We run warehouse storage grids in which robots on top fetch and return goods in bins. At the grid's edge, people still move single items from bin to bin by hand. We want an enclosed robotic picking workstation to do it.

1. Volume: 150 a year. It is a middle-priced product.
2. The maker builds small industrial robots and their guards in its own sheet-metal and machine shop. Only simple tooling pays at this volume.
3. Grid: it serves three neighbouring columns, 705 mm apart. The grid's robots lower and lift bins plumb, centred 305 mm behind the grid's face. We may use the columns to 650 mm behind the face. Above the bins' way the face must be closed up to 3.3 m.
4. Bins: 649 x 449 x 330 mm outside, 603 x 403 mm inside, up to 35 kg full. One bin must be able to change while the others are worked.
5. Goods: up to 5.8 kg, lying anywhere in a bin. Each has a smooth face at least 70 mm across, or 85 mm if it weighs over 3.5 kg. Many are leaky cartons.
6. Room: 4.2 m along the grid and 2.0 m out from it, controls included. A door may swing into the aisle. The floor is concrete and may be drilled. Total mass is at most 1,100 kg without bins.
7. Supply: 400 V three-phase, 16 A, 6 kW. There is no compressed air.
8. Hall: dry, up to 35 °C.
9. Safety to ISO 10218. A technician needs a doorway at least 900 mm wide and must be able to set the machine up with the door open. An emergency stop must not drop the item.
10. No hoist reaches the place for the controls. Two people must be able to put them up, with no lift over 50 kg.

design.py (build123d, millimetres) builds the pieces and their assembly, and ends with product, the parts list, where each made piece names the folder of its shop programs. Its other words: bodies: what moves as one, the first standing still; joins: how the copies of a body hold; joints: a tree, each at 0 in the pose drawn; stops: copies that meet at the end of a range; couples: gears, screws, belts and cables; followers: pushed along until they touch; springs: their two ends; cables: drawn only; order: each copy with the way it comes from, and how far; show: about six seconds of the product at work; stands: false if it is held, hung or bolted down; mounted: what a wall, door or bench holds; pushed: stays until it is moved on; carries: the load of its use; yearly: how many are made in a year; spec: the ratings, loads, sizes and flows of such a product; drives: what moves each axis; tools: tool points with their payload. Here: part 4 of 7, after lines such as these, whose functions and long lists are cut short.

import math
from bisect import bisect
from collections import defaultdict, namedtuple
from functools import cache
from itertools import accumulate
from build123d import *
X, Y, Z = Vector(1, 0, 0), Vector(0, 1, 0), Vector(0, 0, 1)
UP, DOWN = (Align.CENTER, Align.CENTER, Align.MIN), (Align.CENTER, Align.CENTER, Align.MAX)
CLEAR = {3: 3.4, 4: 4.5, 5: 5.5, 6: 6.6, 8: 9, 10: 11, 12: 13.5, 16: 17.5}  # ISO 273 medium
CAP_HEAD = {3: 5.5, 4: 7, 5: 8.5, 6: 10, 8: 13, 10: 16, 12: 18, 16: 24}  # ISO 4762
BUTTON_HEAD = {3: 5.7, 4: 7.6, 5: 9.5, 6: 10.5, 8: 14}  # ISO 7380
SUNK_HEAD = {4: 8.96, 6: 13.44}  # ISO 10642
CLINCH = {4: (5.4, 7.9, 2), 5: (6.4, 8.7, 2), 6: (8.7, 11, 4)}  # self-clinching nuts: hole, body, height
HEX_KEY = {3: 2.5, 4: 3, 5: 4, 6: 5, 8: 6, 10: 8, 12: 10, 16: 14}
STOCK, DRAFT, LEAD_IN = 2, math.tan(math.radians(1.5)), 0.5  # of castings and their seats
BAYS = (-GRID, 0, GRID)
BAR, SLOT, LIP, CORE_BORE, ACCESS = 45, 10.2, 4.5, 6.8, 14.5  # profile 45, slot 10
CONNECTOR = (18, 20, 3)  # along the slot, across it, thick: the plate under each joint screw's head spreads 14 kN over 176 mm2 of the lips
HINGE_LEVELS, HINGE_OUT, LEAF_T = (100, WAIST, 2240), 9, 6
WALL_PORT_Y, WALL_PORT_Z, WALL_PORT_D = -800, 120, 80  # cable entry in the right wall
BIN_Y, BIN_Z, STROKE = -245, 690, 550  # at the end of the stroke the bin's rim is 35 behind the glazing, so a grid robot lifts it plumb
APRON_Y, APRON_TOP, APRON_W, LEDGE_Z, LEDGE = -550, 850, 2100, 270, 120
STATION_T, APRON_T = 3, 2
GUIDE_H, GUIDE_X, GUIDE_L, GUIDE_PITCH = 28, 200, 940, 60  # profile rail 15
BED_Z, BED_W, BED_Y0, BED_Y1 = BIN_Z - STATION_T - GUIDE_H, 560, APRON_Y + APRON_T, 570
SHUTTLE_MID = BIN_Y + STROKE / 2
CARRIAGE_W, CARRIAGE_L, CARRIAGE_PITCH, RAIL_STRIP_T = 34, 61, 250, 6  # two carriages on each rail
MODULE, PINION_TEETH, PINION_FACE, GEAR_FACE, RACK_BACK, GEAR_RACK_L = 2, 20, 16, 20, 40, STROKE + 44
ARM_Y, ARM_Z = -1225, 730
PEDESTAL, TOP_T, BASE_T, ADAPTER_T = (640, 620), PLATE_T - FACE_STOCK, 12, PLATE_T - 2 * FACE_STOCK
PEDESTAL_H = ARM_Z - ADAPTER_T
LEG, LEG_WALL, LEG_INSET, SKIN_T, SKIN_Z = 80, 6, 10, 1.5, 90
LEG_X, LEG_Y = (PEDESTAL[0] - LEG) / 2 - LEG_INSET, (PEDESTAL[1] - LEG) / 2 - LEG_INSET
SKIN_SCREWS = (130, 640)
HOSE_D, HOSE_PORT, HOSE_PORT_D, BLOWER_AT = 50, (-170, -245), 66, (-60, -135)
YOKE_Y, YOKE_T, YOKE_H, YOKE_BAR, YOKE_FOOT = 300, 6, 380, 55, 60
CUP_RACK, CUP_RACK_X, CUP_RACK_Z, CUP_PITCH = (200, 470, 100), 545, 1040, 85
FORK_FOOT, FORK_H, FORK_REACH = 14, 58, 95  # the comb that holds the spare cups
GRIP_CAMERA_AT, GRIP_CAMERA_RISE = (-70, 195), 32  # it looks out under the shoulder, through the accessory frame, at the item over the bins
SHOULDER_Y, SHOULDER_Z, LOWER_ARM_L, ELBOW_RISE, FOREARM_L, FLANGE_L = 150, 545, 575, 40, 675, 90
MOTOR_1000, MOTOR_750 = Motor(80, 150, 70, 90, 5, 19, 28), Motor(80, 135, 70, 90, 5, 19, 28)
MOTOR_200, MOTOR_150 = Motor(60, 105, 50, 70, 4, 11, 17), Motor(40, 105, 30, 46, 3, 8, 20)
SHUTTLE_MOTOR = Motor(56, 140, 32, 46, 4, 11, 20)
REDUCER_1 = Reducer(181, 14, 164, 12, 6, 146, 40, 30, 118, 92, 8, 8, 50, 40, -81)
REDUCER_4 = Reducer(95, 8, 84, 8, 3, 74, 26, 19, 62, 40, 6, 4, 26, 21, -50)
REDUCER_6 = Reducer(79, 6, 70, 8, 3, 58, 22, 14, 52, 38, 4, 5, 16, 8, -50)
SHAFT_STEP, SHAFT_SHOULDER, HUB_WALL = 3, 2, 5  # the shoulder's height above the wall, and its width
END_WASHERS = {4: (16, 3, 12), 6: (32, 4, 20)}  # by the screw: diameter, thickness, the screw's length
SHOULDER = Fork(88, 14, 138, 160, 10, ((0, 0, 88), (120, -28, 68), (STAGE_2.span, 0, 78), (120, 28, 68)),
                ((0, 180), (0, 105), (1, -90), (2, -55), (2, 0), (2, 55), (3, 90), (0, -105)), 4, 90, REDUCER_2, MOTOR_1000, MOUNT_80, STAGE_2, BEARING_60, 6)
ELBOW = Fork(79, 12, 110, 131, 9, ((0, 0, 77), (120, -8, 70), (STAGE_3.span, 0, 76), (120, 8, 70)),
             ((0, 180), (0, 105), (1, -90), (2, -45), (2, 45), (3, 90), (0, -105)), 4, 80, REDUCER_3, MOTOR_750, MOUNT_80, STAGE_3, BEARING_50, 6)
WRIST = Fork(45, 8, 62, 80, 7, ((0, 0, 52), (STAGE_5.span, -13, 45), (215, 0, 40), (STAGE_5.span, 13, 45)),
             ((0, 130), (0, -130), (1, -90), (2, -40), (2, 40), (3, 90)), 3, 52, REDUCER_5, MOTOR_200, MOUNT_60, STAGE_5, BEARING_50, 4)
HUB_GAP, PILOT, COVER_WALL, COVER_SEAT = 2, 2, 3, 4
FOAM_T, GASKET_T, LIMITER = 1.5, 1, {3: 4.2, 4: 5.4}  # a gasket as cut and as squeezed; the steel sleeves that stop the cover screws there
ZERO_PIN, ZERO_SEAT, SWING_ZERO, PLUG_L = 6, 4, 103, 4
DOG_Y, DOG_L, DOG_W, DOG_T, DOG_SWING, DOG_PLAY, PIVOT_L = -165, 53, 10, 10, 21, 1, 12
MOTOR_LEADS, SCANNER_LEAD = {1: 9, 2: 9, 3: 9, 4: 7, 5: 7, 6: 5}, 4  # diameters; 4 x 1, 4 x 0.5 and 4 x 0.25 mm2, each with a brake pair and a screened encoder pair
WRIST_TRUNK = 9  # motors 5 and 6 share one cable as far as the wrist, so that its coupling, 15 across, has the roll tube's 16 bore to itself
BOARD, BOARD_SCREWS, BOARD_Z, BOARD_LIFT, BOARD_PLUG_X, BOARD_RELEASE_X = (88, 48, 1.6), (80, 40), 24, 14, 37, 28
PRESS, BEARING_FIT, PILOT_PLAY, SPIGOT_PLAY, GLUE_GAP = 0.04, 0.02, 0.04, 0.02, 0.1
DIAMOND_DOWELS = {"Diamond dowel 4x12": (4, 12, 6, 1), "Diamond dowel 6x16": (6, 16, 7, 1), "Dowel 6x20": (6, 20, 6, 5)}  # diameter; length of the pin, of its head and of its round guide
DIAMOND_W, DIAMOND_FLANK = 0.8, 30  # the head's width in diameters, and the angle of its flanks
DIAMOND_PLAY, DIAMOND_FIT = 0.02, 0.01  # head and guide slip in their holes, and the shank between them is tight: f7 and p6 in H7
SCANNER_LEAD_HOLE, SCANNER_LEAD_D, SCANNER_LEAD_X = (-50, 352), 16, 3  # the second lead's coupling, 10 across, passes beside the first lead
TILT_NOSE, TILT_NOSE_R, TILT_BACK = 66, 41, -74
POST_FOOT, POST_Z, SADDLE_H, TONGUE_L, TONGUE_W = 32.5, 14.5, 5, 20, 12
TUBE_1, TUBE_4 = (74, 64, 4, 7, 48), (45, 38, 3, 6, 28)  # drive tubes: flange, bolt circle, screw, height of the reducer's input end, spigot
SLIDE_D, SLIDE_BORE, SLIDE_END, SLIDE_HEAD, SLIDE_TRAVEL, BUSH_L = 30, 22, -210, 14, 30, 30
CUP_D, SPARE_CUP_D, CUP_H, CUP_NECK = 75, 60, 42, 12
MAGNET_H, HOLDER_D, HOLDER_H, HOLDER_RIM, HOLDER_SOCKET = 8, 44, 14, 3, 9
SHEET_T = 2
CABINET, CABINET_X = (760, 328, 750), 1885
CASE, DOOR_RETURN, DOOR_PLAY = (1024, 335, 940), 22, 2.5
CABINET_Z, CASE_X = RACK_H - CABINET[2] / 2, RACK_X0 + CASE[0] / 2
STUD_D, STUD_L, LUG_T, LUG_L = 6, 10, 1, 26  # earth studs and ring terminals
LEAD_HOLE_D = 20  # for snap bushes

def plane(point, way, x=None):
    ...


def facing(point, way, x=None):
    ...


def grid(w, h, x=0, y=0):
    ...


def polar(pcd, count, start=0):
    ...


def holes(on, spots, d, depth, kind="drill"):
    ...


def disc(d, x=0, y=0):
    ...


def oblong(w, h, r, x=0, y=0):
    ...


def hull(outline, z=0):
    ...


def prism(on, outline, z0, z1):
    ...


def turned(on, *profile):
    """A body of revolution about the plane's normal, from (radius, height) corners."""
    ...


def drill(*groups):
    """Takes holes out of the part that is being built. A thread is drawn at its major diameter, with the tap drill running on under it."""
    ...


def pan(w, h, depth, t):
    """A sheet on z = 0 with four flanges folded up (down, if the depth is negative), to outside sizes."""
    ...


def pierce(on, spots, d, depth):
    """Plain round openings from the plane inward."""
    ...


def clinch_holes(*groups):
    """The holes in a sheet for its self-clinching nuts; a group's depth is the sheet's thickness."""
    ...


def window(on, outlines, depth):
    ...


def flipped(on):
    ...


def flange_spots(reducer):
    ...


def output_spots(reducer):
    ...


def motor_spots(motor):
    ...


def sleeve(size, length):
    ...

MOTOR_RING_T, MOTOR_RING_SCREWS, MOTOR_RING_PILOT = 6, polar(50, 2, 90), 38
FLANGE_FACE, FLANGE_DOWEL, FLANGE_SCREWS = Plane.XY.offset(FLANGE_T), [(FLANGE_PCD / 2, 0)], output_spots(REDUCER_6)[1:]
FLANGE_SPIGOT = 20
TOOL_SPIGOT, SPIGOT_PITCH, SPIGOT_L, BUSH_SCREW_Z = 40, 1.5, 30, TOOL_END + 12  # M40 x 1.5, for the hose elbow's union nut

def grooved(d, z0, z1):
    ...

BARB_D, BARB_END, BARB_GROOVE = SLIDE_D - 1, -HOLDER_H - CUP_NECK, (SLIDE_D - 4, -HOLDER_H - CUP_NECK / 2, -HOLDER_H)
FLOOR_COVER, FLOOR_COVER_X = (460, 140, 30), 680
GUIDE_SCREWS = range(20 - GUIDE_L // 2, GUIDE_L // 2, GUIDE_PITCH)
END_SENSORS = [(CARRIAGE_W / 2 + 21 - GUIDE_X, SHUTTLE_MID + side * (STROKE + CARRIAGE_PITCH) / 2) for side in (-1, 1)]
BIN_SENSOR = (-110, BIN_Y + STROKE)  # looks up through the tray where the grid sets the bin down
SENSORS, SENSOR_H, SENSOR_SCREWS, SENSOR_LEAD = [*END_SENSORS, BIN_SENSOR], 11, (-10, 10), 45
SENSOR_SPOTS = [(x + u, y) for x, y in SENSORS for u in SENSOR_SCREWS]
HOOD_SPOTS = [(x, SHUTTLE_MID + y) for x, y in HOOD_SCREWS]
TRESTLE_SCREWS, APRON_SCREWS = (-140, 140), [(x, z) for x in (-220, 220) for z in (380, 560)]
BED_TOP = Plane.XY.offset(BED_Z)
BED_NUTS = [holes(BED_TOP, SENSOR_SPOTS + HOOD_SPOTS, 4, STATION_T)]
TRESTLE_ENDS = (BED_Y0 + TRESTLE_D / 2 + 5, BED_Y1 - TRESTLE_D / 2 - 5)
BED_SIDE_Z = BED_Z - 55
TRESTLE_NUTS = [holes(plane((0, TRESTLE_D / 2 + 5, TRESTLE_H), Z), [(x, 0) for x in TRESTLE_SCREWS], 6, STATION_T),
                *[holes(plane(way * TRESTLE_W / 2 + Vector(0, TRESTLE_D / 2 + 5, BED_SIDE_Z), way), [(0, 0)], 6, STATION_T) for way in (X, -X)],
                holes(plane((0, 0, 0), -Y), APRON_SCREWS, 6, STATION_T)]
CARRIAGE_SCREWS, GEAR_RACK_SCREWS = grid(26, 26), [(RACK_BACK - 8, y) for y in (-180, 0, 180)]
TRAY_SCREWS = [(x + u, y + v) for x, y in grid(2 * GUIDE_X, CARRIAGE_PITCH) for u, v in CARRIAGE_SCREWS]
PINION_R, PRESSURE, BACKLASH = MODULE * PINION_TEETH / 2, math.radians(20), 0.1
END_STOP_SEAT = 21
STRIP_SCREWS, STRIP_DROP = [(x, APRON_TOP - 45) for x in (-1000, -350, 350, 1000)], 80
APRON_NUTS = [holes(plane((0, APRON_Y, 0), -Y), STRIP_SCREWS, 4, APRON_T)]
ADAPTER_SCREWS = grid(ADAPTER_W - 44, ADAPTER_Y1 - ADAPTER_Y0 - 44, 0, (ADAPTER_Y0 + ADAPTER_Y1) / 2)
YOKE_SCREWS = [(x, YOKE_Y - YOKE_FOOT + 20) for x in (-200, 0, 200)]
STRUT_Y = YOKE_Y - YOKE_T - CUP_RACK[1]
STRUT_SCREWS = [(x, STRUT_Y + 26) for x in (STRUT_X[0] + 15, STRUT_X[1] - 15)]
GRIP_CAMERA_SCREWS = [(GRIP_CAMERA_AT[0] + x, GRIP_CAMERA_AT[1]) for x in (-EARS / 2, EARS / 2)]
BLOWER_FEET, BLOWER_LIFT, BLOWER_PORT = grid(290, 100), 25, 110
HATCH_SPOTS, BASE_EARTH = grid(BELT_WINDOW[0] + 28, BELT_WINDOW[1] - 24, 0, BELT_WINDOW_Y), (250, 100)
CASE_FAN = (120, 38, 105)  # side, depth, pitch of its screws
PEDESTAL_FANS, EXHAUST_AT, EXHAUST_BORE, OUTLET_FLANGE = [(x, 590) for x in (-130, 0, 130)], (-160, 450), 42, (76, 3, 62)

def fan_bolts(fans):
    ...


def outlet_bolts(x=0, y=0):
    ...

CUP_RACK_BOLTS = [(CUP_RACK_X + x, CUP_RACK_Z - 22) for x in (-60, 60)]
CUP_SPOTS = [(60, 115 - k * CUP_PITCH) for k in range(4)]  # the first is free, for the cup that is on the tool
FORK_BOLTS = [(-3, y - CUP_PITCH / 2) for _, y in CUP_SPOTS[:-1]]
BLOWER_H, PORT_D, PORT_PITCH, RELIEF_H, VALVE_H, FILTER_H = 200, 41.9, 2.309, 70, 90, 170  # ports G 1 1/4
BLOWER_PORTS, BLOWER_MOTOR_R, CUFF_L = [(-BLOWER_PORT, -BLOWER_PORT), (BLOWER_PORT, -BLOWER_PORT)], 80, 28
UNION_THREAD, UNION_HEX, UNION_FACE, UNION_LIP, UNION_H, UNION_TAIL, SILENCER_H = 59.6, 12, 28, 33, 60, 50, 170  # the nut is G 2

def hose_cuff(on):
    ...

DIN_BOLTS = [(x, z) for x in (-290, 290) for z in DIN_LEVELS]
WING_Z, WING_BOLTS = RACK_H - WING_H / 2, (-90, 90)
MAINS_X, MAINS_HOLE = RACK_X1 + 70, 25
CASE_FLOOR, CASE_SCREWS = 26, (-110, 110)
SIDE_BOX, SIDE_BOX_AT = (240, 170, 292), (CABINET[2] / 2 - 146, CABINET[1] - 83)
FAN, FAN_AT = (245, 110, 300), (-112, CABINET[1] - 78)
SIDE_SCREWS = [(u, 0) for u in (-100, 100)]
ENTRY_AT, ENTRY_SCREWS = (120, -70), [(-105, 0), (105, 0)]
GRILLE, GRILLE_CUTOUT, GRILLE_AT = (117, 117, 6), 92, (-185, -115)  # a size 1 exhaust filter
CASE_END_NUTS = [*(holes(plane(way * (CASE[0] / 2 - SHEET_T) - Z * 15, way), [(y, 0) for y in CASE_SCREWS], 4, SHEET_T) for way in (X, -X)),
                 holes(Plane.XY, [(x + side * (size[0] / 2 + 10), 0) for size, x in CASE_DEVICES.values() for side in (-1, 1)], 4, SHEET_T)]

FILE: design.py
CASE_STUD = plane((-38, -75, 0), Z, -Y)


@cache
def make_case_lid():
    with BuildPart() as lid:
        add(pan(CASE[0] - 2 * SHEET_T, CASE[1] - 2 * SHEET_T, -CASE_FLOOR, SHEET_T))
        clinch_holes(*CASE_END_NUTS[:2])
    return lid.part


@cache
def make_case_floor():
    with BuildPart() as floor:
        add(make_case_lid())
        pierce(CASE_STUD, [(0, 0)], STUD_D, SHEET_T)
        clinch_holes(CASE_END_NUTS[2])
    return floor.part


@cache
def make_case_device(size):
    with BuildPart() as device:
        Box(*size, align=UP)
        Box(size[0] + 40, 60, 2, align=UP)
        window(plane((0, -size[1] / 2, size[2] / 2), -Y), [oblong(size[0] - 40, size[2] - 60, 6)], 3)
        pierce(Plane.XY.offset(2), [(side * (size[0] / 2 + 10), 0) for side in (-1, 1)], CLEAR[4], 2)
    return device.part


SIDE_UNIT_HOLES = [holes(plane((0, 0, 0), -Z), SIDE_SCREWS, 6, 10, "tap")]


@cache
def make_side_box():
    """Its fixing face is z = 0."""
    w, d, h = SIDE_BOX
    with BuildPart() as box:
        Box(h - 40, 60, 12, align=UP)
        with Locations((0, 0, 6)):
            Box(h, d, w - 6, align=UP)
        with Locations((0, 0, 14)):
            Box(h - 4, d - 4, w - 16, align=UP, mode=Mode.SUBTRACT)
        pierce(Plane.XY.offset(14), [(0, 0)], 50, 14)
        gland = plane((WING_Z - CABINET_Z - SIDE_BOX_AT[0], -d / 2 - 26, MAINS_X - CABINET_X - CABINET[0] / 2), -Y)  # M25, which grips the mains cable
        add(prism(gland, disc(30), -26, 0))
        pierce(gland, [(0, 0)], 12.2, 28)
        drill(*SIDE_UNIT_HOLES)
    return box.part


@cache
def make_filter_fan():
    w, d, h = FAN
    with BuildPart() as hood:
        Box(h, d, w, align=UP)
        fillet(hood.edges().filter_by(Axis.Y).group_by(Axis.Z)[-1], 24)
        front = plane((0, d / 2, w / 2 + 10), Y)
        window(front, [oblong(70, w - 70, 8, x, 0) for x in (10, 90)], 5)
        add(prism(front, oblong(22, w - 70, 8, -70, 0), 0, 22))  # grip of the filter drawer
        pierce(plane((0, 0, 0), -Z), [(0, 0)], 88, w - 30)
        window(plane((-h / 2, 0, w / 2), -X), [oblong(d - 30, w - 80, 8)], h / 2)  # air comes in from below
        drill(*SIDE_UNIT_HOLES)
    return hood.part


@cache
def make_outlet_grille():
    """Its frame lies on z = 0, and two catches spring out behind the cabinet's wall."""
    w, h, t = GRILLE
    half = GRILLE_CUTOUT / 2 - 0.1
    with BuildPart() as grille:
        add(prism(Plane.XY, oblong(w, h, 6), 0, t))
        add(prism(Plane.XY, oblong(2 * half, 2 * half, 2), -14, 0))
        with BuildSketch(Plane.XZ):
            Polygon(*[(side * x, z) for side in (1, -1) for x, z in ((half, -SHEET_T - 0.2), (half + 0.5, -SHEET_T - 0.6), (half, -9))[::side]], align=None)
        extrude(amount=15, both=True)
        window(Plane.XY, [oblong(2 * half - 4, 2 * half - 4, 1)], 14)
        window(Plane.XY.offset(t), [oblong(7, 2 * half - 8, 1, 11 * k) for k in range(-3, 4)], t)
    return grille.part


@cache
def make_cable_entry():
    with BuildPart() as entry:
        add(prism(Plane.XY, oblong(232, 64, 16), 0, 8))
        pierce(Plane.XY.offset(8), ENTRY_SCREWS, CLEAR[4], 8)
        pierce(Plane.XY.offset(8), [(-72 + 24 * k, 0) for k in range(7)], 14, 6)  # each stays shut by a membrane until a cable is pushed through
    return entry.part


@cache
def make_din_rail():  # EN 60715, 35 x 7.5
    with BuildPart() as rail:
        with BuildSketch(Plane.YZ):
            Polygon((-13.5, 0), (13.5, 0), (13.5, 6.5), (17.5, 6.5), (17.5, 7.5), (12.5, 7.5), (12.5, 1), (-12.5, 1), (-12.5, 7.5), (-17.5, 7.5), (-17.5, 6.5), (-13.5, 6.5), align=None)
        extrude(amount=310, both=True)
        pierce(Plane.XY.offset(1), [(x, 0) for x, _ in DIN_BOLTS[::2]], CLEAR[6], 1)
    return rail.part


DIN_DEVICES = {"Circuit breaker": (54, 90, 72), "Motor protector": (45, 98, 92), "Branch breaker": (36, 90, 72), "Contactor": (45, 86, 96), "Power supply": (110, 124, 128),
               "Fuse block": (70, 90, 80), "Safety controller": (68, 112, 120), "Network switch": (65, 130, 100), "Remote IO": (110, 100, 70), "Terminal block": (84, 60, 48),
               "Shuttle driver": (35, 115, 110), "Blower contactor": (45, 68, 73), "End clamp": (8, 48, 36)}
DIN_ROWS = (("End clamp", "Safety controller", "Fuse block", "End clamp", "Power supply", "End clamp", "Contactor", "Contactor", "Branch breaker", "Motor protector", "Circuit breaker", "End clamp"),
            ("End clamp", "Network switch", "Remote IO", "Terminal block", "End clamp", *("Shuttle driver", "End clamp") * 3, "Blower contactor", "End clamp"))
DIN_PLACES = [(name, rail, left + DIN_DEVICES[name][0] / 2) for rail, row in enumerate(DIN_ROWS) for name, left in zip(row, accumulate((DIN_DEVICES[n][0] for n in row), initial=-278))]


@cache
def make_din_device(size):
    with BuildPart() as device:
        with Locations((0, 0, 4)):
            Box(*size, align=UP)
        chamfer(device.edges().filter_by(Axis.X).group_by(Axis.Z)[-1], 14)
        with Locations((0, 0, 6.5)):  # its clip, round the rail's edges
            Box(size[0], 35, 1, align=UP, mode=Mode.SUBTRACT)
        Box(size[0], 31, 6.5, align=UP, mode=Mode.SUBTRACT)
    return device.part


# ================================================================ Bought drive parts
KEYS = {8: (2, 0.8), 11: (4, 1.5), 19: (6, 2.5)}  # DIN 6885: width, and height above the shaft
END_SCREW = {11: 4, 19: 6}


def key(shaft, z0, z1, play=0):
    width, proud = KEYS[shaft]
    return Solid.make_box(shaft / 2 + proud + play, width, z1 - z0, Plane(origin=(0, -width / 2, z0)))


def shouldered(shaft):
    return shaft + 2 * SHAFT_SHOULDER


def keyed_hub(bore, length, face):
    """Gives the wheel that is being built its hub, under z = 0, and the bore and keyway through both."""
    Cylinder(bore / 2 + HUB_WALL, length, align=DOWN)
    add([prism(Plane.XY, disc(bore), -length, face), key(bore, -length, face, 0.2)], mode=Mode.SUBTRACT)


def shaft_end(shaft, z):
    return [holes(Plane.XY.offset(z), [(0, 0)], END_SCREW[shaft], 2.5 * END_SCREW[shaft], "tap")] if shaft in END_SCREW else []


def motor_holes(motor):
    return holes(Plane.XY, motor_spots(motor), motor.screw, 2 * motor.screw + 1, "tap")


def motor_levels(motor):
    """Where the stator and the brake end, behind the flange on z = 0."""
    return -round(0.6 * motor.length), -round(0.84 * motor.length)


def motor_block(motor, z0, z1):
    return prism(Plane.XY, oblong(motor.side, motor.side, motor.side / 8), z0, z1)


SOCKET_H, PLUG_H = 10, {80: 14, 60: 22}  # by the motor's frame
MOTOR_6_SOCKET, WRIST_PLUG_L = plane((MOTOR_150.side / 2 + 5, 0, REDUCER_6.depth + MOTOR_RING_T - TILT_NOSE), X), 31  # M12 x 1, on the fifth axis
MOTOR_6_THREAD = {"male": False, "d": 12, "pitch": 1, "from": MOTOR_6_SOCKET.origin, "to": MOTOR_6_SOCKET.origin - X * 10}


def socket_outline(motor, by=0):
    """Beside the encoder and inside the frame's square, so that it passes the casting's window. One rounded corner keys it."""
    x0, x1, y = 0.34 * motor.side - by, motor.side / 2 + by, 0.22 * motor.side + by
    return tuple((u - i * r, v - j * r, r) for u, v, i, j, r in ((x0, -y, -1, -1, 1), (x1, -y, 1, -1, 1), (x1, y, 1, 1, 4), (x0, y, -1, 1, 1)))


@cache
def make_motor_plug(motor):
    top = motor_levels(motor)[1] - SOCKET_H
    with BuildPart() as plug:
        add(prism(Plane.XY, socket_outline(motor), top - PLUG_H[motor.side], top))
        add(prism(Plane.XY, socket_outline(motor, -1.2), top, top + 7.5))
    return plug.part


@cache
def make_round_plug(d, length):  # M12 x 1
    with BuildPart() as plug:
        Cylinder(d / 2, length, align=UP)
        chamfer(plug.edges().sort_by(Axis.Z)[-1], 2)
        Cylinder(6, 8, align=DOWN)
    return plug.part


@cache
def make_wrist_plug():
    """Its coupling sleeve reaches out of the trunnion, and ends in a hexagon for the torque key."""
    with BuildPart() as plug:
        with BuildSketch(Plane.XY.offset(WRIST_PLUG_L)):
            RegularPolygon(6.5, 6, major_radius=False)
        extrude(amount=-10)
        Cylinder(7.5, WRIST_PLUG_L - 10, align=UP)
        Cylinder(6, 8, align=DOWN)
    return plug.part


COUPLING_LENGTH, SPLITTER_L, BRANCH_AT = 44, 30, {5: -3, 6: 4}


@cache
def make_lead_splitter():
    """The wrist's cable comes in from -z, and its two branches leave toward +z."""
    with BuildPart() as boot:
        Cylinder(8.5, SPLITTER_L)
        chamfer(boot.edges().filter_by(GeomType.CIRCLE), 1)
        add(prism(Plane.XY, disc(WRIST_TRUNK), -SPLITTER_L / 2, 0), mode=Mode.SUBTRACT)
        add([prism(Plane.XY, disc(MOTOR_LEADS[axis], x), 0, SPLITTER_L / 2) for axis, x in BRANCH_AT.items()], mode=Mode.SUBTRACT)
    return boot.part


@cache
def make_lead_coupling(d):
    """A latched plug and socket in the run of a cable of that diameter, about z."""
    with BuildPart() as pair:
        Cylinder(d / 2 + 3, COUPLING_LENGTH)
        chamfer(pair.edges().filter_by(GeomType.CIRCLE), 1.5)
        grooved(d + 4, -0.5, 0.5)
        Hole(d / 2)
    return pair.part


@cache
def make_motor_stator(motor):
    back, _ = motor_levels(motor)
    with BuildPart() as stator:
        add(motor_block(motor, back, 0))
        Cylinder(motor.pilot / 2, 2.5, align=UP)
        pierce(Plane.XY.offset(-12), [(0, 0)], 0.55 * motor.side + 1, -back - 20)
        Hole(motor.shaft / 2 + 0.05)
        pierce(Plane.XY.offset(SHAFT_STEP), [(0, 0)], shouldered(motor.shaft) + 0.1, SHAFT_STEP + 12)
        drill(motor_holes(motor))
        if motor is MOTOR_150:
            add(prism(MOTOR_6_SOCKET, disc(15), -6, 0))
            pierce(MOTOR_6_SOCKET, [(0, 0)], 12, 10)
    return stator.part


@cache
def make_motor_rotor(motor):
    back, brake = motor_levels(motor)
    with BuildPart() as rotor:
        add(prism(Plane.XY, disc(motor.shaft), brake - 8, motor.reach))
        add(prism(Plane.XY, disc(shouldered(motor.shaft)), -13, SHAFT_STEP))
        add(prism(Plane.XY, disc(0.55 * motor.side), back + 8.3, -12.3))  # magnets
        add(prism(Plane.XY, disc(0.7 * motor.side), back - 8, back - 4))  # brake disc
        add(prism(Plane.XY, disc(0.5 * motor.side), brake - 8, brake - 6))  # code disc
        add(key(motor.shaft, motor.reach - 10, motor.reach - 1))
        drill(*shaft_end(motor.shaft, motor.reach))
    return rotor.part


@cache
def make_motor_brake(motor):
    back, brake = motor_levels(motor)
    with BuildPart() as coil:
        add(motor_block(motor, brake, back))
        pierce(Plane.XY.offset(back - 3.7), [(0, 0)], 0.7 * motor.side + 2, 4.6)
        pierce(Plane.XY, [(0, 0)], motor.shaft + 1, motor.length)
        if motor.side in PLUG_H:
            add(prism(Plane.XY, socket_outline(motor), brake - SOCKET_H, brake))
            window(flipped(Plane.XY).offset(SOCKET_H - brake), [tuple((x, -y, r) for x, y, r in socket_outline(motor, -1.15)[::-1])], 8)
    return coil.part


@cache
def make_motor_encoder(motor):
    _, brake = motor_levels(motor)
    with BuildPart() as cap:
        add(prism(Plane.XY, disc(0.8 * motor.side), -motor.length, brake))
        chamfer(cap.edges().sort_by(Axis.Z)[0], 2)
        pierce(Plane.XY.offset(brake), [(0, 0)], 0.6 * motor.side, 10)
        if motor.side in PLUG_H:
            split(bisect_by=Plane.YZ.offset(0.33 * motor.side), keep=Keep.BOTTOM)
    return cap.part


@cache
def make_gear_motor():
    motor = SHUTTLE_MOTOR
    with BuildPart() as case:
        Cylinder(motor.side / 2, 55, align=DOWN)
        Cylinder(motor.side / 2 - 2, motor.length, align=DOWN)
        Cylinder(motor.pilot / 2, 2.5, align=UP)
        pierce(Plane.XY.offset(2.5), [(0, 0)], shouldered(motor.shaft) + 0.1, 22.7)
        drill(motor_holes(motor))
    return case.part


@cache
def make_gear_motor_shaft():
    motor = SHUTTLE_MOTOR
    with BuildPart() as shaft:
        add(prism(Plane.XY, disc(shouldered(motor.shaft)), -20, SHAFT_STEP))
        add(prism(Plane.XY, disc(motor.shaft), SHAFT_STEP, motor.reach))
        add(key(motor.shaft, motor.reach - 10, motor.reach - 1))
        drill(*shaft_end(motor.shaft, motor.reach))
    return shaft.part


def reducer_floor(reducer):
    return max(3, round(0.3 * reducer.depth)) - reducer.depth


REDUCER_6_HOLES = holes(plane((0, 0, -REDUCER_6.depth), -Z), MOTOR_RING_SCREWS, 3, 4.8, "tap")


@cache
def make_reducer_housing(reducer):
    """The flange seats on z = 0, the body lies in a bore below, and the output looks up."""
    with BuildPart() as housing:
        add(prism(Plane.XY, disc(reducer.body - PILOT_PLAY), -reducer.depth, reducer.rise - 4))
        chamfer(housing.edges().filter_by(GeomType.CIRCLE), 0.8)
        Cylinder(reducer.od / 2, reducer.flange, align=UP)
        pierce(Plane.XY.offset(reducer.flange), flange_spots(reducer), CLEAR[reducer.screw], reducer.flange)
        add(prism(Plane.XY, disc(reducer.out_d + 0.2), reducer_floor(reducer), reducer.rise), mode=Mode.SUBTRACT)
        Hole(reducer.shaft / 2 + 0.05)
        if reducer is REDUCER_6:
            drill(REDUCER_6_HOLES)
            pierce(plane((0, 0, -reducer.depth), -Z), [(0, 0)], MOTOR_RING_PILOT, PILOT + 0.5)
    return housing.part


def output_holes(reducer):
    spots = FLANGE_SCREWS if reducer is REDUCER_6 else output_spots(reducer)
    return holes(Plane.XY.offset(reducer.rise), spots, reducer.out_screw, min(2 * reducer.out_screw, reducer.rise - 5), "tap")


@cache
def make_reducer_output(reducer):
    with BuildPart() as output:
        add(prism(Plane.XY, disc(reducer.out_d - PILOT_PLAY), reducer_floor(reducer) + 0.2, reducer.rise))
        chamfer(output.edges().sort_by(Axis.Z)[-1], LEAD_IN)
        pierce(Plane.XY, [(0, 0)], reducer.out_d - 4, reducer.depth)  # the flexspline's cup, or the cycloid's carrier
        Hole((reducer.shaft if reducer.bore else shouldered(reducer.shaft)) / 2 + 0.05)
        drill(output_holes(reducer))
        if reducer is REDUCER_6:
            pierce(Plane.XY.offset(reducer.rise), FLANGE_DOWEL, 6, 6)
            pierce(Plane.XY.offset(reducer.rise), [(0, 0)], FLANGE_SPIGOT, PILOT + 0.5)
    return output.part


def input_end(reducer, above=None):
    """It stands as far above the cheek's floor as the motor's shaft; or another height above that floor."""
    fork = next(f for f in (SHOULDER, ELBOW, WRIST) if f.reducer is reducer)
    return reducer.rise - PILOT + fork.wall + (above or fork.motor.reach)


def input_holes(reducer):
    if reducer in (REDUCER_1, REDUCER_4):
        tube = TUBE_1 if reducer is REDUCER_1 else TUBE_4
        return [holes(plane((0, 0, -reducer.depth - tube[3]), -Z), polar(tube[1], 4), tube[2], tube[3] - 0.5, "tap")]
    return [] if reducer is REDUCER_6 else shaft_end(reducer.shaft, input_end(reducer))


@cache
def make_reducer_input(reducer):
    with BuildPart() as shaft:
        add(prism(Plane.XY, disc(reducer.out_d - 4.4), reducer_floor(reducer) + 0.3, -0.3))  # wave generator, or eccentrics
        if reducer is REDUCER_6:
            add(prism(Plane.XY, disc(reducer.shaft), 0.5 - reducer.depth, 4))
            add(key(reducer.bore, -reducer.depth, 0, 0.2), mode=Mode.SUBTRACT)
        elif reducer.bore:
            tube = TUBE_1 if reducer is REDUCER_1 else TUBE_4
            add(prism(Plane.XY, disc(reducer.shaft), -reducer.depth - 1, reducer.rise - 2))
            add(prism(Plane.XY, disc(tube[0]), -reducer.depth - tube[3], -reducer.depth - 0.5))
            pierce(plane((0, 0, -reducer.depth - tube[3]), -Z), [(0, 0)], tube[4], PILOT + 0.5)
        else:
            add(prism(Plane.XY, disc(reducer.shaft), 0.5 - reducer.depth, input_end(reducer)))
            add(prism(Plane.XY, disc(shouldered(reducer.shaft)), -1, input_end(reducer, SHAFT_STEP)))
            add(key(reducer.shaft, input_end(reducer) - 10, input_end(reducer) - 1))
        if reducer.bore:
            Hole(reducer.bore / 2)
        drill(*input_holes(reducer))
    return shaft.part

@cache
def make_bearing_ring(bearing, outer):
    mid, wall, w = (bearing.bore + bearing.od) / 4, (bearing.od - bearing.bore) / 6, bearing.width
    race = lambda r, edge: [(r, edge), (r, 0.25 * w), (r - wall / 3, 0.4 * w), (r - wall / 3, 0.6 * w), (r, 0.75 * w), (r, w - edge)]
    with BuildPart() as ring:
        if outer:  # with its shields, and its balls, which run in the inner ring's groove
            add(turned(Plane.XY, (bearing.od / 2, w), (bearing.od / 2, 0), (mid + wall / 2, 0), (mid + wall / 2, 0.3), *race(mid - wall / 2 + 0.05, 0.3), (mid + wall / 2, w - 0.3), (mid + wall / 2, w)))
        else:
            add(turned(Plane.XY, (bearing.bore / 2, w), (bearing.bore / 2, 0), *race(mid - wall / 2, 0)))
    return ring.part


def tooth_flanks(tooth, play=0):
    """Along the belt and out from its pitch line: root, tip, tip, root."""
    root, tip, deep = 0.32 * tooth.pitch + play, 0.15 * tooth.pitch + play, -tooth.land - tooth.height - play
    return [(-root, -tooth.land), (-tip, deep), (tip, deep), (root, -tooth.land)]


@cache
def make_pulley(tooth, teeth, bore, mount=None, flanged=False):
    """On z = 0. Only the motor's has flanges, so the belt slides onto the other from the side. With a mount it is keyed, and its hub reaches down to the shaft's shoulder."""
    r = teeth * tooth.pitch / math.tau
    rim = [((r + h - 0.02) * math.cos(a), (r + h - 0.02) * math.sin(a)) for k in range(teeth) for s, h in tooth_flanks(tooth, 0.15) for a in [((k + 0.5) * tooth.pitch + s) / r]]
    with BuildPart() as pulley:
        with BuildSketch():
            Polygon(*rim, align=None)
        extrude(amount=tooth.face)
        if flanged:
            with Locations((0, 0, 0), (0, 0, tooth.face - 1.2)):
                Cylinder(r + 2, 1.2, align=UP)
        if mount:
            keyed_hub(bore, mount.lift - SHAFT_STEP, tooth.face)
        else:
            Hole(bore / 2)
    return pulley.part


@cache
def make_belt(stage):
    tooth, span, a = stage.tooth, stage.span, stage.slope
    r1, r2, run = stage.radius(stage.driven), stage.radius(stage.driver), stage.span * math.cos(stage.slope)

    def along(s, h):
        if s < run:
            return (r1 + h) * math.sin(a) + s * math.cos(a), (r1 + h) * math.cos(a) - s * math.sin(a)
        if (s := s - run) < r2 * (math.pi - 2 * a):
            return span + (r2 + h) * math.sin(a + s / r2), (r2 + h) * math.cos(a + s / r2)
        if (s := s - r2 * (math.pi - 2 * a)) < run:
            return span + (r2 + h) * math.sin(a) - s * math.cos(a), -(r2 + h) * math.cos(a) - s * math.sin(a)
        return (r1 + h) * math.sin(a - (s - run) / r1), -(r1 + h) * math.cos(a - (s - run) / r1)

    z = (tooth.face - tooth.width) / 2
    inside = [(*along((k + 0.5) * tooth.pitch + s, h), z) for k in range(stage.teeth) for s, h in tooth_flanks(tooth)]
    with BuildPart() as belt:
        extrude(Face(hull(((0, 0, r1 + tooth.back), (span, 0, r2 + tooth.back)), z), [Wire.make_polygon(inside)]), amount=tooth.width, dir=(0, 0, 1))
    return belt.part


PINION_HUB = 3.5
PINION_LIFT = SHAFT_STEP + PINION_HUB - STATION_T  # above the bed


@cache
def make_pinion():
    base, involute = PINION_R * math.cos(PRESSURE), lambda a: math.tan(a) - a
    half = lambda r: (math.pi * MODULE / 4 - BACKLASH / 2) / PINION_R + involute(PRESSURE) - involute(math.acos(min(base / r, 1)))
    radii = [PINION_R - 1.25 * MODULE, base, *(PINION_R + k * MODULE for k in (-0.3, 0, 0.5, 1))]
    tooth = [(r, -half(r)) for r in radii] + [(r, half(r)) for r in radii[::-1]]
    with BuildPart() as pinion:
        with BuildSketch():
            Polygon(*[(r * math.cos(a + b), r * math.sin(a + b)) for k in range(PINION_TEETH) for b in [k * math.tau / PINION_TEETH] for r, a in tooth], align=None)
        extrude(amount=PINION_FACE)
        keyed_hub(SHUTTLE_MOTOR.shaft, PINION_HUB, PINION_FACE)
    return pinion.part


@cache
def make_suction_cup(d):
    """Its neck's end is z = 0. The neck is stretched over the holder's barb, and its lip lies in the groove behind."""
    r, lip, neck, fold = d / 2, BARB_GROOVE[0] / 2 - 0.5, BARB_D / 2 - 0.5, SLIDE_D / 2 - 2
    with BuildPart() as cup:
        add(turned(Plane.XY, (lip, 0), (neck + 5, 0), (neck + 5, -CUP_NECK - 2), (r - 1, -21), (r - 1, -24), (fold + 3, -31), (r, -CUP_H),
                   (r - 3, -CUP_H), (fold, -31), (r - 4.5, -22.5), (neck, -CUP_NECK - 3), (neck, -CUP_NECK / 2), (lip, -CUP_NECK / 2)))
    return cup.part


ELBOW_BEND, ELBOW_TAIL = 28, 45


@cache
def make_hose_elbow():
    """Its union nut screws onto the tube's spigot, and the hose into its cuff; z = 0 is the spigot's root."""
    with BuildPart() as elbow:
        with BuildLine(Plane.YZ) as path:
            Line((0, 0), (0, 32))
            RadiusArc((0, 32), (-ELBOW_BEND, 32 + ELBOW_BEND), -ELBOW_BEND)
            Line((-ELBOW_BEND, 32 + ELBOW_BEND), (-ELBOW_TAIL, 32 + ELBOW_BEND))
        with BuildSketch():
            Circle(TOOL_SPIGOT / 2 + 4)
            Circle(TOOL_SPIGOT / 2, mode=Mode.SUBTRACT)
        sweep(path=path.line)
        add(turned(Plane.XY, (TOOL_SPIGOT / 2 + 1, 4), (TOOL_SPIGOT / 2 + 8, 4), (TOOL_SPIGOT / 2 + 8, 26), (TOOL_SPIGOT / 2 + 1, 26)))
        add(hose_cuff(plane((0, -ELBOW_TAIL, 32 + ELBOW_BEND), -Y)))
    return elbow.part


# ================================================================ Bought fasteners: the head bears on z = 0
@cache
def make_screw(kind, d, length):
    with BuildPart() as screw:
        tip = [(0, -length), (d / 2 - 0.4, -length), (d / 2, 0.4 - length), (d / 2, 0)]
        if kind == "Cap":
            high, keyed = d, HEX_KEY[d]
            add(turned(Plane.XY, *tip, (CAP_HEAD[d] / 2, 0), (CAP_HEAD[d] / 2, 0.9 * d), (0.45 * CAP_HEAD[d], d), (0, d)))
        elif kind == "Countersunk":  # its head ends on z = 0
            high, keyed, r = 0, 0.62 * d, SUNK_HEAD[d] / 2
            add(turned(Plane.XY, *tip[:3], (d / 2, d / 2 - r), (r, 0), (0, 0)))
        else:
            high, keyed, r = 0.55 * d, 0.62 * d, BUTTON_HEAD[d] / 2
            add(turned(Plane.XY, *tip, (r, 0), (r, 0.08 * d), (0.9 * r, 0.22 * d), (0.4 * r + 0.3, high), (0, high)))
        with BuildSketch(Plane.XY.offset(high)):
            RegularPolygon(keyed / 2, 6, major_radius=False)
        extrude(amount=-0.55 * (high or 0.7 * d), mode=Mode.SUBTRACT)
    return screw.part


NUTS = {4: (7, 3.2), 6: (10, 5.2), 8: (13, 6.8)}  # ISO 4032


@cache
def make_nut(d):
    with BuildPart() as nut:
        with BuildSketch():
            RegularPolygon(NUTS[d][0] / 2, 6, major_radius=False)
            Circle(d / 2, mode=Mode.SUBTRACT)
        extrude(amount=NUTS[d][1])
    return nut.part


WASHER = (4.3, 9, 0.8)  # ISO 7089, M4


@cache
def make_washer():
    return sleeve((WASHER[1], (WASHER[1] - WASHER[0]) / 2), WASHER[2])


@cache
def make_end_washer(d):
    (across, t, _), bore, sink = END_WASHERS[d], CLEAR[d] / 2, SUNK_HEAD[d] / 2
    return turned(Plane.XY, (bore, 0), (across / 2, 0), (across / 2, t - LEAD_IN), (across / 2 - LEAD_IN, t), (sink, t), (bore, t - sink + bore))


@cache
def make_clinch_nut(d):
    shank, body, high = CLINCH[d]
    with BuildPart() as nut:
        Cylinder(body / 2, high, align=UP)
        Cylinder(shank / 2, 0.9, align=DOWN)
        Hole(d / 2)
    return nut.part


@cache
def make_earth_stud():
    with BuildPart() as pin:
        Cylinder(STUD_D / 2, STUD_L, align=UP)
        chamfer(pin.edges().sort_by(Axis.Z)[-1], 0.6)
    return pin.part


@cache
def make_earth_lug(d):
    """A ring terminal on z = 0, its barrel toward +x."""
    with BuildPart() as lug:
        Cylinder(d, LUG_T, align=UP)
        with Locations((LUG_L / 2, 0, 0)):
            Box(LUG_L, 6, LUG_T, align=UP)
        with Locations((LUG_L - 6, 0, 0)):
            Box(12, 6, 6, align=UP)
        Hole(d / 2 + 0.2)
    return lug.part


@cache
def make_cover_sleeve(d):
    return sleeve((LIMITER[d], (LIMITER[d] - d - 0.2) / 2), GASKET_T + COVER_SEAT)


TIE_EYE, RIB, BUSH_GRIP = 4, 0.5, 0.3


@cache
def make_tie_mount():
    """Its ribbed stem seals a hole under z = 0; the eye runs along y."""
    with BuildPart() as mount:
        Cylinder(5.5, 2, align=UP)
        Box(7, 4, TIE_EYE + 2.5, align=UP)
        add(turned(Plane.XY, (0, 0), (CLEAR[6] / 2 + RIB, 0), (CLEAR[6] / 2 + RIB, -6), (CLEAR[6] / 2 - 1, -8), (0, -8)))
        pierce(plane((0, 2, TIE_EYE), Y), [(0, 0)], 3, 4)
    return mount.part


STANDOFF_M = 3  # both threads, major diameter
STANDOFF_PITCH = 0.5  # thread pitch
STANDOFF_L = 30  # length of the hexagon, the height that it gives
STANDOFF_STUD = 6  # stud length
STANDOFF_AF = 5.5  # width across flats
STANDOFF_DEPTH = 6  # female thread depth


@cache
def make_standoff():
    up, down = (Align.CENTER, Align.CENTER, Align.MIN), (Align.CENTER, Align.CENTER, Align.MAX)
    with BuildPart() as standoff:
        Cylinder(0.59 * STANDOFF_AF, STANDOFF_L, align=up)
        chamfer(standoff.edges().filter_by(GeomType.CIRCLE), 0.08 * STANDOFF_AF)  # turned ends, which cut the hexagon's corners
        with BuildSketch():
            RegularPolygon(STANDOFF_AF / 2, 6, major_radius=False, rotation=30)
        extrude(amount=STANDOFF_L, mode=Mode.INTERSECT)
        with Locations((0, 0, STANDOFF_L)):
            Cylinder(STANDOFF_M / 2, STANDOFF_DEPTH, align=down, mode=Mode.SUBTRACT)  # female thread, at its major diameter
        Cylinder(STANDOFF_M / 2 - 0.65 * STANDOFF_PITCH, 1.5 * STANDOFF_PITCH, align=down)  # undercut
        with Locations((0, 0, -1.5 * STANDOFF_PITCH)):
            Cylinder(STANDOFF_M / 2, STANDOFF_STUD - 1.5 * STANDOFF_PITCH, align=down)  # stud
        chamfer(standoff.edges().group_by(Axis.Z)[0], 0.6 * STANDOFF_PITCH)
    return standoff.part


@cache
def make_tie_saddle():
    """The lead lies along y, over the screw's head, and the tie goes through both wings."""
    with BuildPart() as saddle:
        Box(14, 8, SADDLE_H, align=UP)
        pierce(Plane.XY.offset(SADDLE_H), [(0, 0)], CAP_HEAD[3] + 0.5, 3)
        window(Plane.XY.offset(SADDLE_H), [oblong(2.2, 4, 0.5, x) for x in (-5, 5)], SADDLE_H)
        Hole(CLEAR[3] / 2)
    return saddle.part


@cache
def make_lead_bush():
    """Slit to each of its two ways, so that it goes round the leads after their plugs have passed the hole."""
    with BuildPart() as split_bush:
        Cylinder(SCANNER_LEAD_D / 2 + BUSH_GRIP, 6, align=UP)
        with Locations(*[(side * SCANNER_LEAD_X, 0) for side in (-1, 1)]):
            Hole(SCANNER_LEAD / 2)
        with Locations(*[(side * SCANNER_LEAD_D / 2, 0) for side in (-1, 1)]):
            Box(SCANNER_LEAD_D - 2 * SCANNER_LEAD_X, 0.2, 6, align=UP, mode=Mode.SUBTRACT)
    return split_bush.part


@cache
def make_blanking_plug(d):
    with BuildPart() as plug:
        Cylinder(d / 2 + BUSH_GRIP, PLUG_L, align=UP)
        chamfer(plug.edges().sort_by(Axis.Z)[0], 0.6)
    return plug.part


@cache
def make_snap_bush():
    """Its head lies on z = 0, and its bead springs out under a 3 mm sheet."""
    r = LEAD_HOLE_D / 2 - 0.1
    return turned(Plane.XY, (r - 2, 1.6), (r + 2, 1.6), (r + 2, 0), (r, 0), (r, -3.2), (r + 0.5, -3.6), (r - 0.4, -9), (r - 2, -9))


@cache
def make_hammer_nut():
    """Its shoulders lie on z = 0; the slot runs along x."""
    with BuildPart() as nut:
        add(turned(Plane.XY, (4, 2.5), (4.9, 2.5), (4.9, 0), (9.75, 0), (9.75, -3.5), (7.25, -6), (4, -6)))
        Box(9.8, 30, 30, mode=Mode.INTERSECT)
    return nut.part


@cache
def make_slot_connector():
    """Its shoulders lie on z = 0, with the rib between the lips; the slot runs along x."""
    with BuildPart() as plate:
        Box(*CONNECTOR, align=DOWN)
        Box(CONNECTOR[0], SLOT - 0.2, LIP - 0.5, align=UP)
        Hole(4.2)
    return plate.part


@cache
def make_dowel(d, length):
    with BuildPart() as pin:
        Cylinder(d / 2, length, align=UP)
        chamfer(pin.edges().filter_by(GeomType.CIRCLE), 0.1 * d)
    return pin.part


@cache
def make_diamond_dowel(d, length, head, guide):
    """The head ends on z = 0, with its two lands on y."""
    side = DIAMOND_W * d / 2
    tip = side / math.tan(math.radians(DIAMOND_FLANK))
    with BuildPart() as pin:
        Cylinder((d - DIAMOND_PLAY) / 2, length, align=UP)
        chamfer(pin.edges().filter_by(GeomType.CIRCLE), 0.1 * d)
        with BuildSketch():
            Circle(d)
            Polygon((side, 0), (0, tip), (-side, 0), (0, -tip), align=None, mode=Mode.SUBTRACT)
        extrude(amount=head, mode=Mode.SUBTRACT)
        with Locations((0, 0, head)):
            Cylinder((d + DIAMOND_FIT) / 2, length - head - guide, align=UP)
    return pin.part


@cache
def make_shoulder_screw():  # ISO 7379, 10 x 12, M8
    with BuildPart() as screw:
        add(turned(Plane.XY, (0, -13), (4, -13), (4, 0), (5, 0), (5, PIVOT_L), (8, PIVOT_L), (8, PIVOT_L + 6), (0, PIVOT_L + 6)))
        with BuildSketch(Plane.XY.offset(PIVOT_L + 6)):
            RegularPolygon(2.5, 6, major_radius=False)
        extrude(amount=-4, mode=Mode.SUBTRACT)
    return screw.part


@cache
def make_board_spacer():
    with BuildPart() as spacer:
        Cylinder(3, BOARD_LIFT, align=UP)
        Hole(1.6)
    return spacer.part


# ================================================================ Where every copy stands, and in which order it goes in
# Every screw of the arm, the tool, the pedestal and the shuttles goes in with medium threadlocker.
places, bodies, joins, joints, couples, stops, drives, mounted, order = defaultdict(list), {"frame": []}, [], [], [], [], [], [], []
fasteners, earths, harness_ties = {}, {}, []


def copy(piece, place, body="frame"):
    places[piece].append(place.location if isinstance(place, Plane) else place)
    name = f"{piece}-{len(places[piece])}"
    bodies.setdefault(body, []).append(name)
    return name


def step(steps, names, way=None, travel=300, **more):
    steps.append({"put": list(names), **({} if way is None else {"from": way, "travel": travel}), **more})
    return names


def put(steps, piece, place, way=None, body="frame", travel=300, **more):
    return step(steps, [copy(piece, place, body)], way, travel, **more)[0]


def put_all(steps, piece, spots, way, body="frame", travel=300):
    return step(steps, [copy(piece, place, body) for place in spots], way, travel)


def put_group(steps, name, inside, way=None, travel=400):
    steps.append({"group": name, "steps": inside})
    step(steps, ["@" + name], way, travel)


def on_plane(on, spots):
    return [on.from_local_coords((x, y, 0)) for x, y in spots]


SCREW_KINDS = {"Cap": "ISO4762", "Button": "ISO7380", "Countersunk": "ISO10642"}


def screw(kind, d, length):
    piece = f"{kind} screw M{d}x{length}"
    fasteners[piece] = {"bought": f"{SCREW_KINDS[kind]} M{d}x{length}"}
    return piece


def screws(steps, kind, d, length, points, way, body="frame", travel=200):
    return put_all(steps, screw(kind, d, length), [facing(p, way) for p in points], way, body, travel)


def screw_on(steps, kind, d, length, on, spots, body="frame", travel=200):
    return screws(steps, kind, d, length, on_plane(on, spots), on.z_dir, body, travel)


def close_shaft(steps, on, shaft, body):
    """The end washer on a keyed hub's face, and its screw."""
    d = END_SCREW[shaft]
    _, t, length = END_WASHERS[d]
    put(steps, f"End washer M{d}", on, on.z_dir, body, 150)
    screw_on(steps, "Countersunk", d, length, on.offset(t), [(0, 0)], body, 150)


def bolt_on(steps, d, length, on, spots, grip, travel=60):
    screw_on(steps, "Button", d, length, on, spots, travel=travel)
    fasteners[f"Nut M{d}"] = {"bought": f"ISO4032 M{d}"}
    put_all(steps, f"Nut M{d}", [facing(p, -on.z_dir) for p in on_plane(on.offset(-grip), spots)], -on.z_dir, travel=60)


def clinched(steps, piece, place, groups, way=None, body="frame", travel=300, studs=()):
    """A sheet, with its nuts and earth studs pressed in first. Holes and studs are in the piece's own coordinates."""
    place, inside = place.location if isinstance(place, Plane) else place, []
    sheet = put(inside, piece, place, body=body)
    for points, out, d, t, _ in groups:
        fasteners[f"Clinch nut M{d}"] = {"bought": f"CLINCH M{d}"}
        spots = [place * facing(p - out * t, -out) for p in points]
        joins.extend([nut, sheet, "press"] for nut in put_all(inside, f"Clinch nut M{d}", spots, Plane(spots[0]).z_dir, body, 10))
    for on in (Plane(place * stud_on.location) for stud_on in studs):
        fasteners.update({"Earth stud": {"bought": f"STUD M{STUD_D}x{STUD_L}"}, f"Nut M{STUD_D}": {"bought": f"ISO4032 M{STUD_D}"}})
        joins.append([put(inside, "Earth stud", on.offset(-SHEET_T), -on.z_dir, body, 20), sheet, "press"])
        earths[piece] = earth_lug(inside, STUD_D, on, body)
        put(inside, f"Nut M{STUD_D}", on.offset(LUG_T), on.z_dir, body, 30)
    put_group(steps, sheet.lower(), inside, way, travel)
    return sheet


def earth_lug(steps, d, on, body="frame"):
    """On a spot that is masked from the coat. Gives the wire's way off the barrel."""
    put(steps, f"Earth lug M{d}", on, on.z_dir, body, 30)
    return [(body, on.from_local_coords((reach, 0, 3))) for reach in (LUG_L, LUG_L + 25)]


def dowels(steps, d, length, points, way, depth, host, body="frame"):
    """m6 pins, driven into H7 holes."""
    piece = f"Dowel {d}x{length}"
    fasteners[piece] = {"bought": f"ISO2338 {d}x{length}"}
    pins = put_all(steps, piece, [facing(p - way * depth, way) for p in points], way, body, 100)
    joins.extend([pin, host, "press"] for pin in pins)
    return pins


def diamond_dowel(steps, piece, on, spot, free, host, body, out=None):
    """Driven into an H7 hole in the plane until its head stands out. free: the line along which the head lets its hole stray."""
    end = on.from_local_coords((*spot, out or DIAMOND_DOWELS[piece][2]))
    joins.append([put(steps, piece, facing(end, -on.z_dir, free), on.z_dir, body, 100), host, "press"])


def hammer_nuts(steps, points, way, slot, body="frame"):
    for p in points:
        put(steps, "Hammer nut", facing(Vector(p) - way * LIP, way, slot), way, body, 40, turn={"at": Vector(p), "axis": way, "angle": 90})


def hinge(name, on, at, axis, moves=None, **more):
    joints.append({"name": name, "type": "hinge", "on": on, "moves": moves or name, "at": Vector(at), "axis": axis, **more})


def moved(on, by):
    return Plane(origin=on.origin + by, x_dir=on.x_dir, z_dir=on.z_dir)


def panel_devices(steps, on, thread, t, *devices, body="frame"):
    for piece, x, y, *lift in devices:
        put(steps, piece, on.location * Pos(x, y, sum(lift)), on.z_dir, body, 120)
        put(steps, f"Panel nut M{thread}", on.location * Pos(x, y, -t - 5), -on.z_dir, body, 120)


# ---- Bin stations
def fit_station(x, number):
    steps, tray, at = [], f"shuttle {number}", Vector(x, 0, 0)
    top, spins = moved(BED_TOP, at), f"pinion {number}"
    bed = clinched(steps, "Station bed", Pos(at), BED_NUTS)
    for place, nuts in ((Pos(x, BED_Y0, 0), TRESTLE_NUTS), (Pos(x, BED_Y1, 0) * Rot(0, 0, 180), TRESTLE_NUTS[:3])):
        mounted.append(clinched(steps, "Trestle", place, nuts, -Z, travel=200))
    screw_on(steps, "Button", 6, 10, top, [(u, y) for u in TRESTLE_SCREWS for y in TRESTLE_ENDS])
    for way in (X, -X):
        screws(steps, "Button", 6, 10, [at + way * BED_W / 2 + Vector(0, y, BED_SIDE_Z) for y in TRESTLE_ENDS], way)
    for u in (-GUIDE_X, GUIDE_X):
        put(steps, "Guide rail", Pos(x + u, SHUTTLE_MID, BED_Z), Z)
        put(steps, "Rail strip", Pos(x + u, SHUTTLE_MID, BED_Z - STATION_T - RAIL_STRIP_T), -Z, travel=200)
        screw_on(steps, "Cap", 4, 20, top.offset(10), [(u, SHUTTLE_MID + y) for y in GUIDE_SCREWS[1:-1]])
        carriages = [put(steps, "Guide carriage", Pos(x + u, BIN_Y + side * CARRIAGE_PITCH / 2, BED_Z), -Y, tray, 400) for side in (1, -1)][::-1]
        ends = [(u, SHUTTLE_MID + y) for y in (GUIDE_SCREWS[0], GUIDE_SCREWS[-1])]
        buffers = put_all(steps, "End stop", [Pos(p) for p in on_plane(top, ends)], Z)
        screw_on(steps, "Cap", 4, 30, top.offset(END_STOP_SEAT), ends)
    put_all(steps, "End sensor", [Pos(p) for p in on_plane(top, END_SENSORS)], Z)
    put(steps, "Bin sensor", Pos(*on_plane(top, [BIN_SENSOR])), Z)
    screw_on(steps, "Cap", 4, 16, top.offset(SENSOR_H), SENSOR_SPOTS)
    joins.extend([bush, bed, "snap"] for bush in put_all(steps, "Snap bush", [Pos(p + X * SENSOR_LEAD) for p in on_plane(top, SENSORS)], Z, travel=40))
    face = Pos(x, SHUTTLE_MID, BED_Z - STATION_T)
    motor = step(steps, [copy("Gear motor", face), copy("Gear motor shaft", face, spins)], -Z, 200)
    screw_on(steps, "Button", 4, 10, top, [(u, SHUTTLE_MID + v) for u, v in motor_spots(SHUTTLE_MOTOR)])
    pinion = put(steps, "Pinion", Pos(x, SHUTTLE_MID, BED_Z + PINION_LIFT), Z, spins)
    close_shaft(steps, plane((x, SHUTTLE_MID, BED_Z + PINION_LIFT + PINION_FACE), Z), SHUTTLE_MOTOR.shaft, spins)
    put(steps, "Pinion hood", Pos(x, SHUTTLE_MID, BED_Z), Z)
    screw_on(steps, "Button", 4, 8, top.offset(SHEET_T), HOOD_SPOTS)
    deck, inside = plane((x, BIN_Y, BIN_Z), Z), []
    plate = put(inside, "Bin tray", deck.offset(-STATION_T), body=tray)
    rack = put(inside, "Gear rack", deck.offset(-STATION_T), -Z, tray)
    screw_on(inside, "Button", 5, 12, deck, GEAR_RACK_SCREWS, tray)
    put_group(steps, f"tray {number}", inside, Z)
    put_all(steps, "Washer", [Pos(p) for p in on_plane(deck, TRAY_SCREWS)], Z, tray, 100)
    screw_on(steps, "Button", 4, 8, deck.offset(WASHER[2]), TRAY_SCREWS, tray)
    put_group(order, f"station {number}", steps, Z if number > 1 else None, 800)
    joints.append({"name": tray, "type": "slide", "on": "frame", "moves": tray, "at": [x, BIN_Y, BED_Z], "axis": Y, "range": [0, STROKE]})
    hinge(spins, "frame", (x, SHUTTLE_MID, BED_Z), Z)
    couples.append({"follows": spins, "drive": tray, "ratio": math.degrees(1 / PINION_R), "between": [pinion, rack]})
    stops.extend({"joint": tray, "at": end, "between": [carriage, buffer]} for end, carriage, buffer in zip((0, STROKE), carriages, buffers))
    drives.append({"joint": tray, "by": motor, "rated": 115, "peak": 280, "speed": 600})  # 2.5 N m at 300 rpm on the pinion
    return plate


trays = [fit_station(x, k + 1) for k, x in enumerate(BAYS)]
clinched(order, "Apron", Pos(), APRON_NUTS, -Y)
screw_on(order, "Button", 6, 10, plane((0, APRON_Y, 0), -Y), [(x + u, z) for x in BAYS for u, z in APRON_SCREWS])
put(order, "Edge guard", Pos(), -Y)
screw_on(order, "Button", 4, 6, plane((0, APRON_Y - APRON_T, 0), -Y), STRIP_SCREWS)

# ---- Pedestal, with the vacuum source inside
STAND = Plane.XY.shift_origin((0, ARM_Y, 0))
steps = []
base = put(steps, "Pedestal base", STAND)
legs = put_all(steps, "Pedestal leg", [STAND.location * Pos(x, y, BASE_T) * Rot(0, 0, 180 + 90 * k) for k, (x, y) in enumerate(grid(2 * LEG_X, 2 * LEG_Y))], Z)
top = put(steps, "Pedestal top", STAND.offset(PEDESTAL_H - TOP_T), Z)
joins += [[leg, plate, "weld"] for leg in legs for plate in (base, top)]  # fillet welds
put_group(order, "pedestal", steps, Z, 800)
mounted.append(base)
HATCH = STAND.offset(PEDESTAL_H - TOP_T - SKIN_T)
put(order, "Belt hatch", HATCH, -Z, travel=100)
screws(order, "Button", 6, 12, on_plane(HATCH, HATCH_SPOTS), -Z, travel=100)
put(order, "Hose grommet", moved(STAND, Vector(*HOSE_PORT, PEDESTAL_H - TOP_T / 2)), in_place="opened")  # every large grommet is folded to go into its hole
earths["Pedestal base"] = earth_lug(order, 6, moved(STAND, Vector(*BASE_EARTH, BASE_T)))
screw_on(order, "Button", 6, 10, STAND.offset(BASE_T + LUG_T), [BASE_EARTH], travel=100)
mounted.append(put(order, "Floor cover", Pos(FLOOR_COVER_X, WALL_PORT_Y, 0), Z))
BLOWER = moved(STAND, Vector(*BLOWER_AT, BASE_T + BLOWER_LIFT))
put_all(order, "Rubber mount", [Pos(p) for p in on_plane(BLOWER.offset(-BLOWER_LIFT), BLOWER_FEET)], Z, travel=60)
steps = []
put(steps, "Blower", BLOWER)
inlet, outlet = on_plane(BLOWER.offset(BLOWER_H), BLOWER_PORTS)
put(steps, "Union seat", Pos(inlet), Z)
put(steps, "Silencer", Pos(outlet), Z)
valves, inside = inlet + Z * UNION_H, []
put(inside, "Union tail", Pos(inlet))
put(inside, "Union nut", Pos(inlet), Z, travel=60)
put(inside, "Relief valve", Pos(valves), Z)
put(inside, "Vacuum valve", Pos(valves + Z * RELIEF_H), Z)
put(inside, "Vacuum filter", Pos(valves + Z * (RELIEF_H + VALVE_H)), Z)
put_group(steps, "valves", inside, Z)
order += [{"group": "vacuum source", "steps": steps}, {"put": ["@vacuum source"], "path": [[0, 0, 20], [0, -600, 0]]}]
for x, y in BLOWER_FEET:
    put(order, screw("Button", 8, 16), BLOWER.offset(6).location * Pos(x, y), path=[Z * 40, X * math.copysign(450, x)])
BACK_SKIN, inside = plane(STAND.origin + Y * (LEG_Y + LEG / 2), Y, -X), []
EXHAUST = plane(*on_plane(BACK_SKIN, [EXHAUST_AT]), -Y)
put(inside, "Pedestal back", BACK_SKIN)
put_all(inside, "Case fan", [facing(p, Y) for p in on_plane(BACK_SKIN.offset(-CASE_FAN[1]), PEDESTAL_FANS)], -Y, travel=100)
bolt_on(inside, 4, 45, BACK_SKIN.offset(SKIN_T), fan_bolts(PEDESTAL_FANS), SKIN_T + CASE_FAN[1])
put(inside, "Exhaust outlet", EXHAUST, -Y, travel=100)
bolt_on(inside, 4, 10, BACK_SKIN.offset(SKIN_T), outlet_bolts(*EXHAUST_AT), SKIN_T + OUTLET_FLANGE[1])
put_group(order, "pedestal back", inside, Y, 150)
screw_on(order, "Button", 6, 12, BACK_SKIN.offset(SKIN_T), [(x, z) for x in (-LEG_X, LEG_X) for z in SKIN_SCREWS], travel=100)
for piece, way, reach, between in (("Pedestal front", -Y, LEG_Y, LEG_X), ("Pedestal side", X, LEG_X, LEG_Y), ("Pedestal side", -X, LEG_X, LEG_Y)):
    side = plane(STAND.origin + way * (reach + LEG / 2), way, Z.cross(way))
    put(order, piece, side, way, travel=150)
    screw_on(order, "Button", 6, 12, side.offset(SKIN_T), [(x, z) for x in (-between, between) for z in SKIN_SCREWS], travel=100)
DECK = STAND.offset(PEDESTAL_H)
adapter = put(order, "Adapter plate", DECK, Z)
screw_on(order, "Cap", 12, 35, DECK.offset(ADAPTER_T), ADAPTER_SCREWS)
put(order, "Accessory frame", DECK, Z)
screw_on(order, "Cap", 8, 20, DECK.offset(YOKE_T), YOKE_SCREWS)
put(order, "Grip camera", moved(DECK, Vector(*GRIP_CAMERA_AT, 0)), Z)
screw_on(order, "Button", 8, 16, DECK.offset(LEAF_T), GRIP_CAMERA_SCREWS)
RACK_TOP = plane((CUP_RACK_X, ARM_Y + YOKE_Y - YOKE_T - CUP_RACK[1] / 2, CUP_RACK_Z), Z)
put(order, "Cup rack", RACK_TOP, Z)
bolt_on(order, 8, 20, plane((0, ARM_Y + YOKE_Y, 0), Y, -X), [(-x, z) for x, z in CUP_RACK_BOLTS], YOKE_T + STATION_T)
put(order, "Rack strut", DECK, -Y)
screw_on(order, "Cap", 8, 20, DECK.offset(YOKE_T), STRUT_SCREWS)
bolt_on(order, 8, 20, plane((0, ARM_Y + STRUT_Y - YOKE_T, 0), -Y), CUP_RACK_BOLTS, YOKE_T + STATION_T)
cup_fork = put(order, "Cup fork", RACK_TOP, Z)
bolt_on(order, 6, 14, RACK_TOP.offset(STATION_T), FORK_BOLTS, 2 * STATION_T)


def fit_cup(steps, piece, top, body="frame"):
    """A cup stays on its holder; the plane is the holder's top."""
    holder = put(steps, "Cup holder", top, body=body)
    joins.append([put(steps, piece, top.offset(-HOLDER_H), -top.z_dir, body), holder, "snap"])
    return holder


for k, p in enumerate(on_plane(RACK_TOP.offset(FORK_H + HOLDER_RIM), CUP_SPOTS[1:]), 1):
    steps = []
    joins.append([fit_cup(steps, "Spare cup", plane(p, Z, -Y)), cup_fork, "rests"])
    order += [{"group": f"spare cup {k}", "steps": steps}, {"put": [f"@spare cup {k}"], "path": [[0, 0, 4], [120, 0, 0]]}]

# ---- Arm
FOOT_AT = Vector(0, ARM_Y, ARM_Z)
SHOULDER_AT = FOOT_AT + Vector(0, SHOULDER_Y, SHOULDER_Z)
ELBOW_AT = SHOULDER_AT + Z * LOWER_ARM_L
WRIST_AT = ELBOW_AT + Vector(0, FOREARM_L, ELBOW_RISE)
FLANGE_AT = WRIST_AT + Y * FLANGE_L
MOTORS = {MOTOR_1000: "1 kW", MOTOR_750: "750 W", MOTOR_200: "200 W", MOTOR_150: "150 W"}
motors, motor_faces = {}, {}


def put_motor(steps, axis, motor, face, turn, link, spins=None):
    size, spins = MOTORS[motor], spins or f"motor {axis}"
    names = [copy(f"Motor {size} stator", face, link), copy(f"Motor {size} rotor", face.location * Rot(0, 0, turn), spins),
             copy(f"Motor {size} brake", face, link), copy(f"Motor {size} encoder", face, link)]
    plug = [copy(f"Motor {size} plug", face, link)] if motor.side in PLUG_H else []
    motors[axis], motor_faces[axis] = step(steps, names + plug)[:2], face
    hinge(spins, link, face.origin, face.z_dir)


def put_keyed_pulley(steps, piece, on, turn, shaft, tooth, body):
    pulley = put(steps, piece, on.location * Rot(0, 0, turn), on.z_dir, body, 150)
    close_shaft(steps, on.offset(tooth.face), shaft, body)
    return pulley
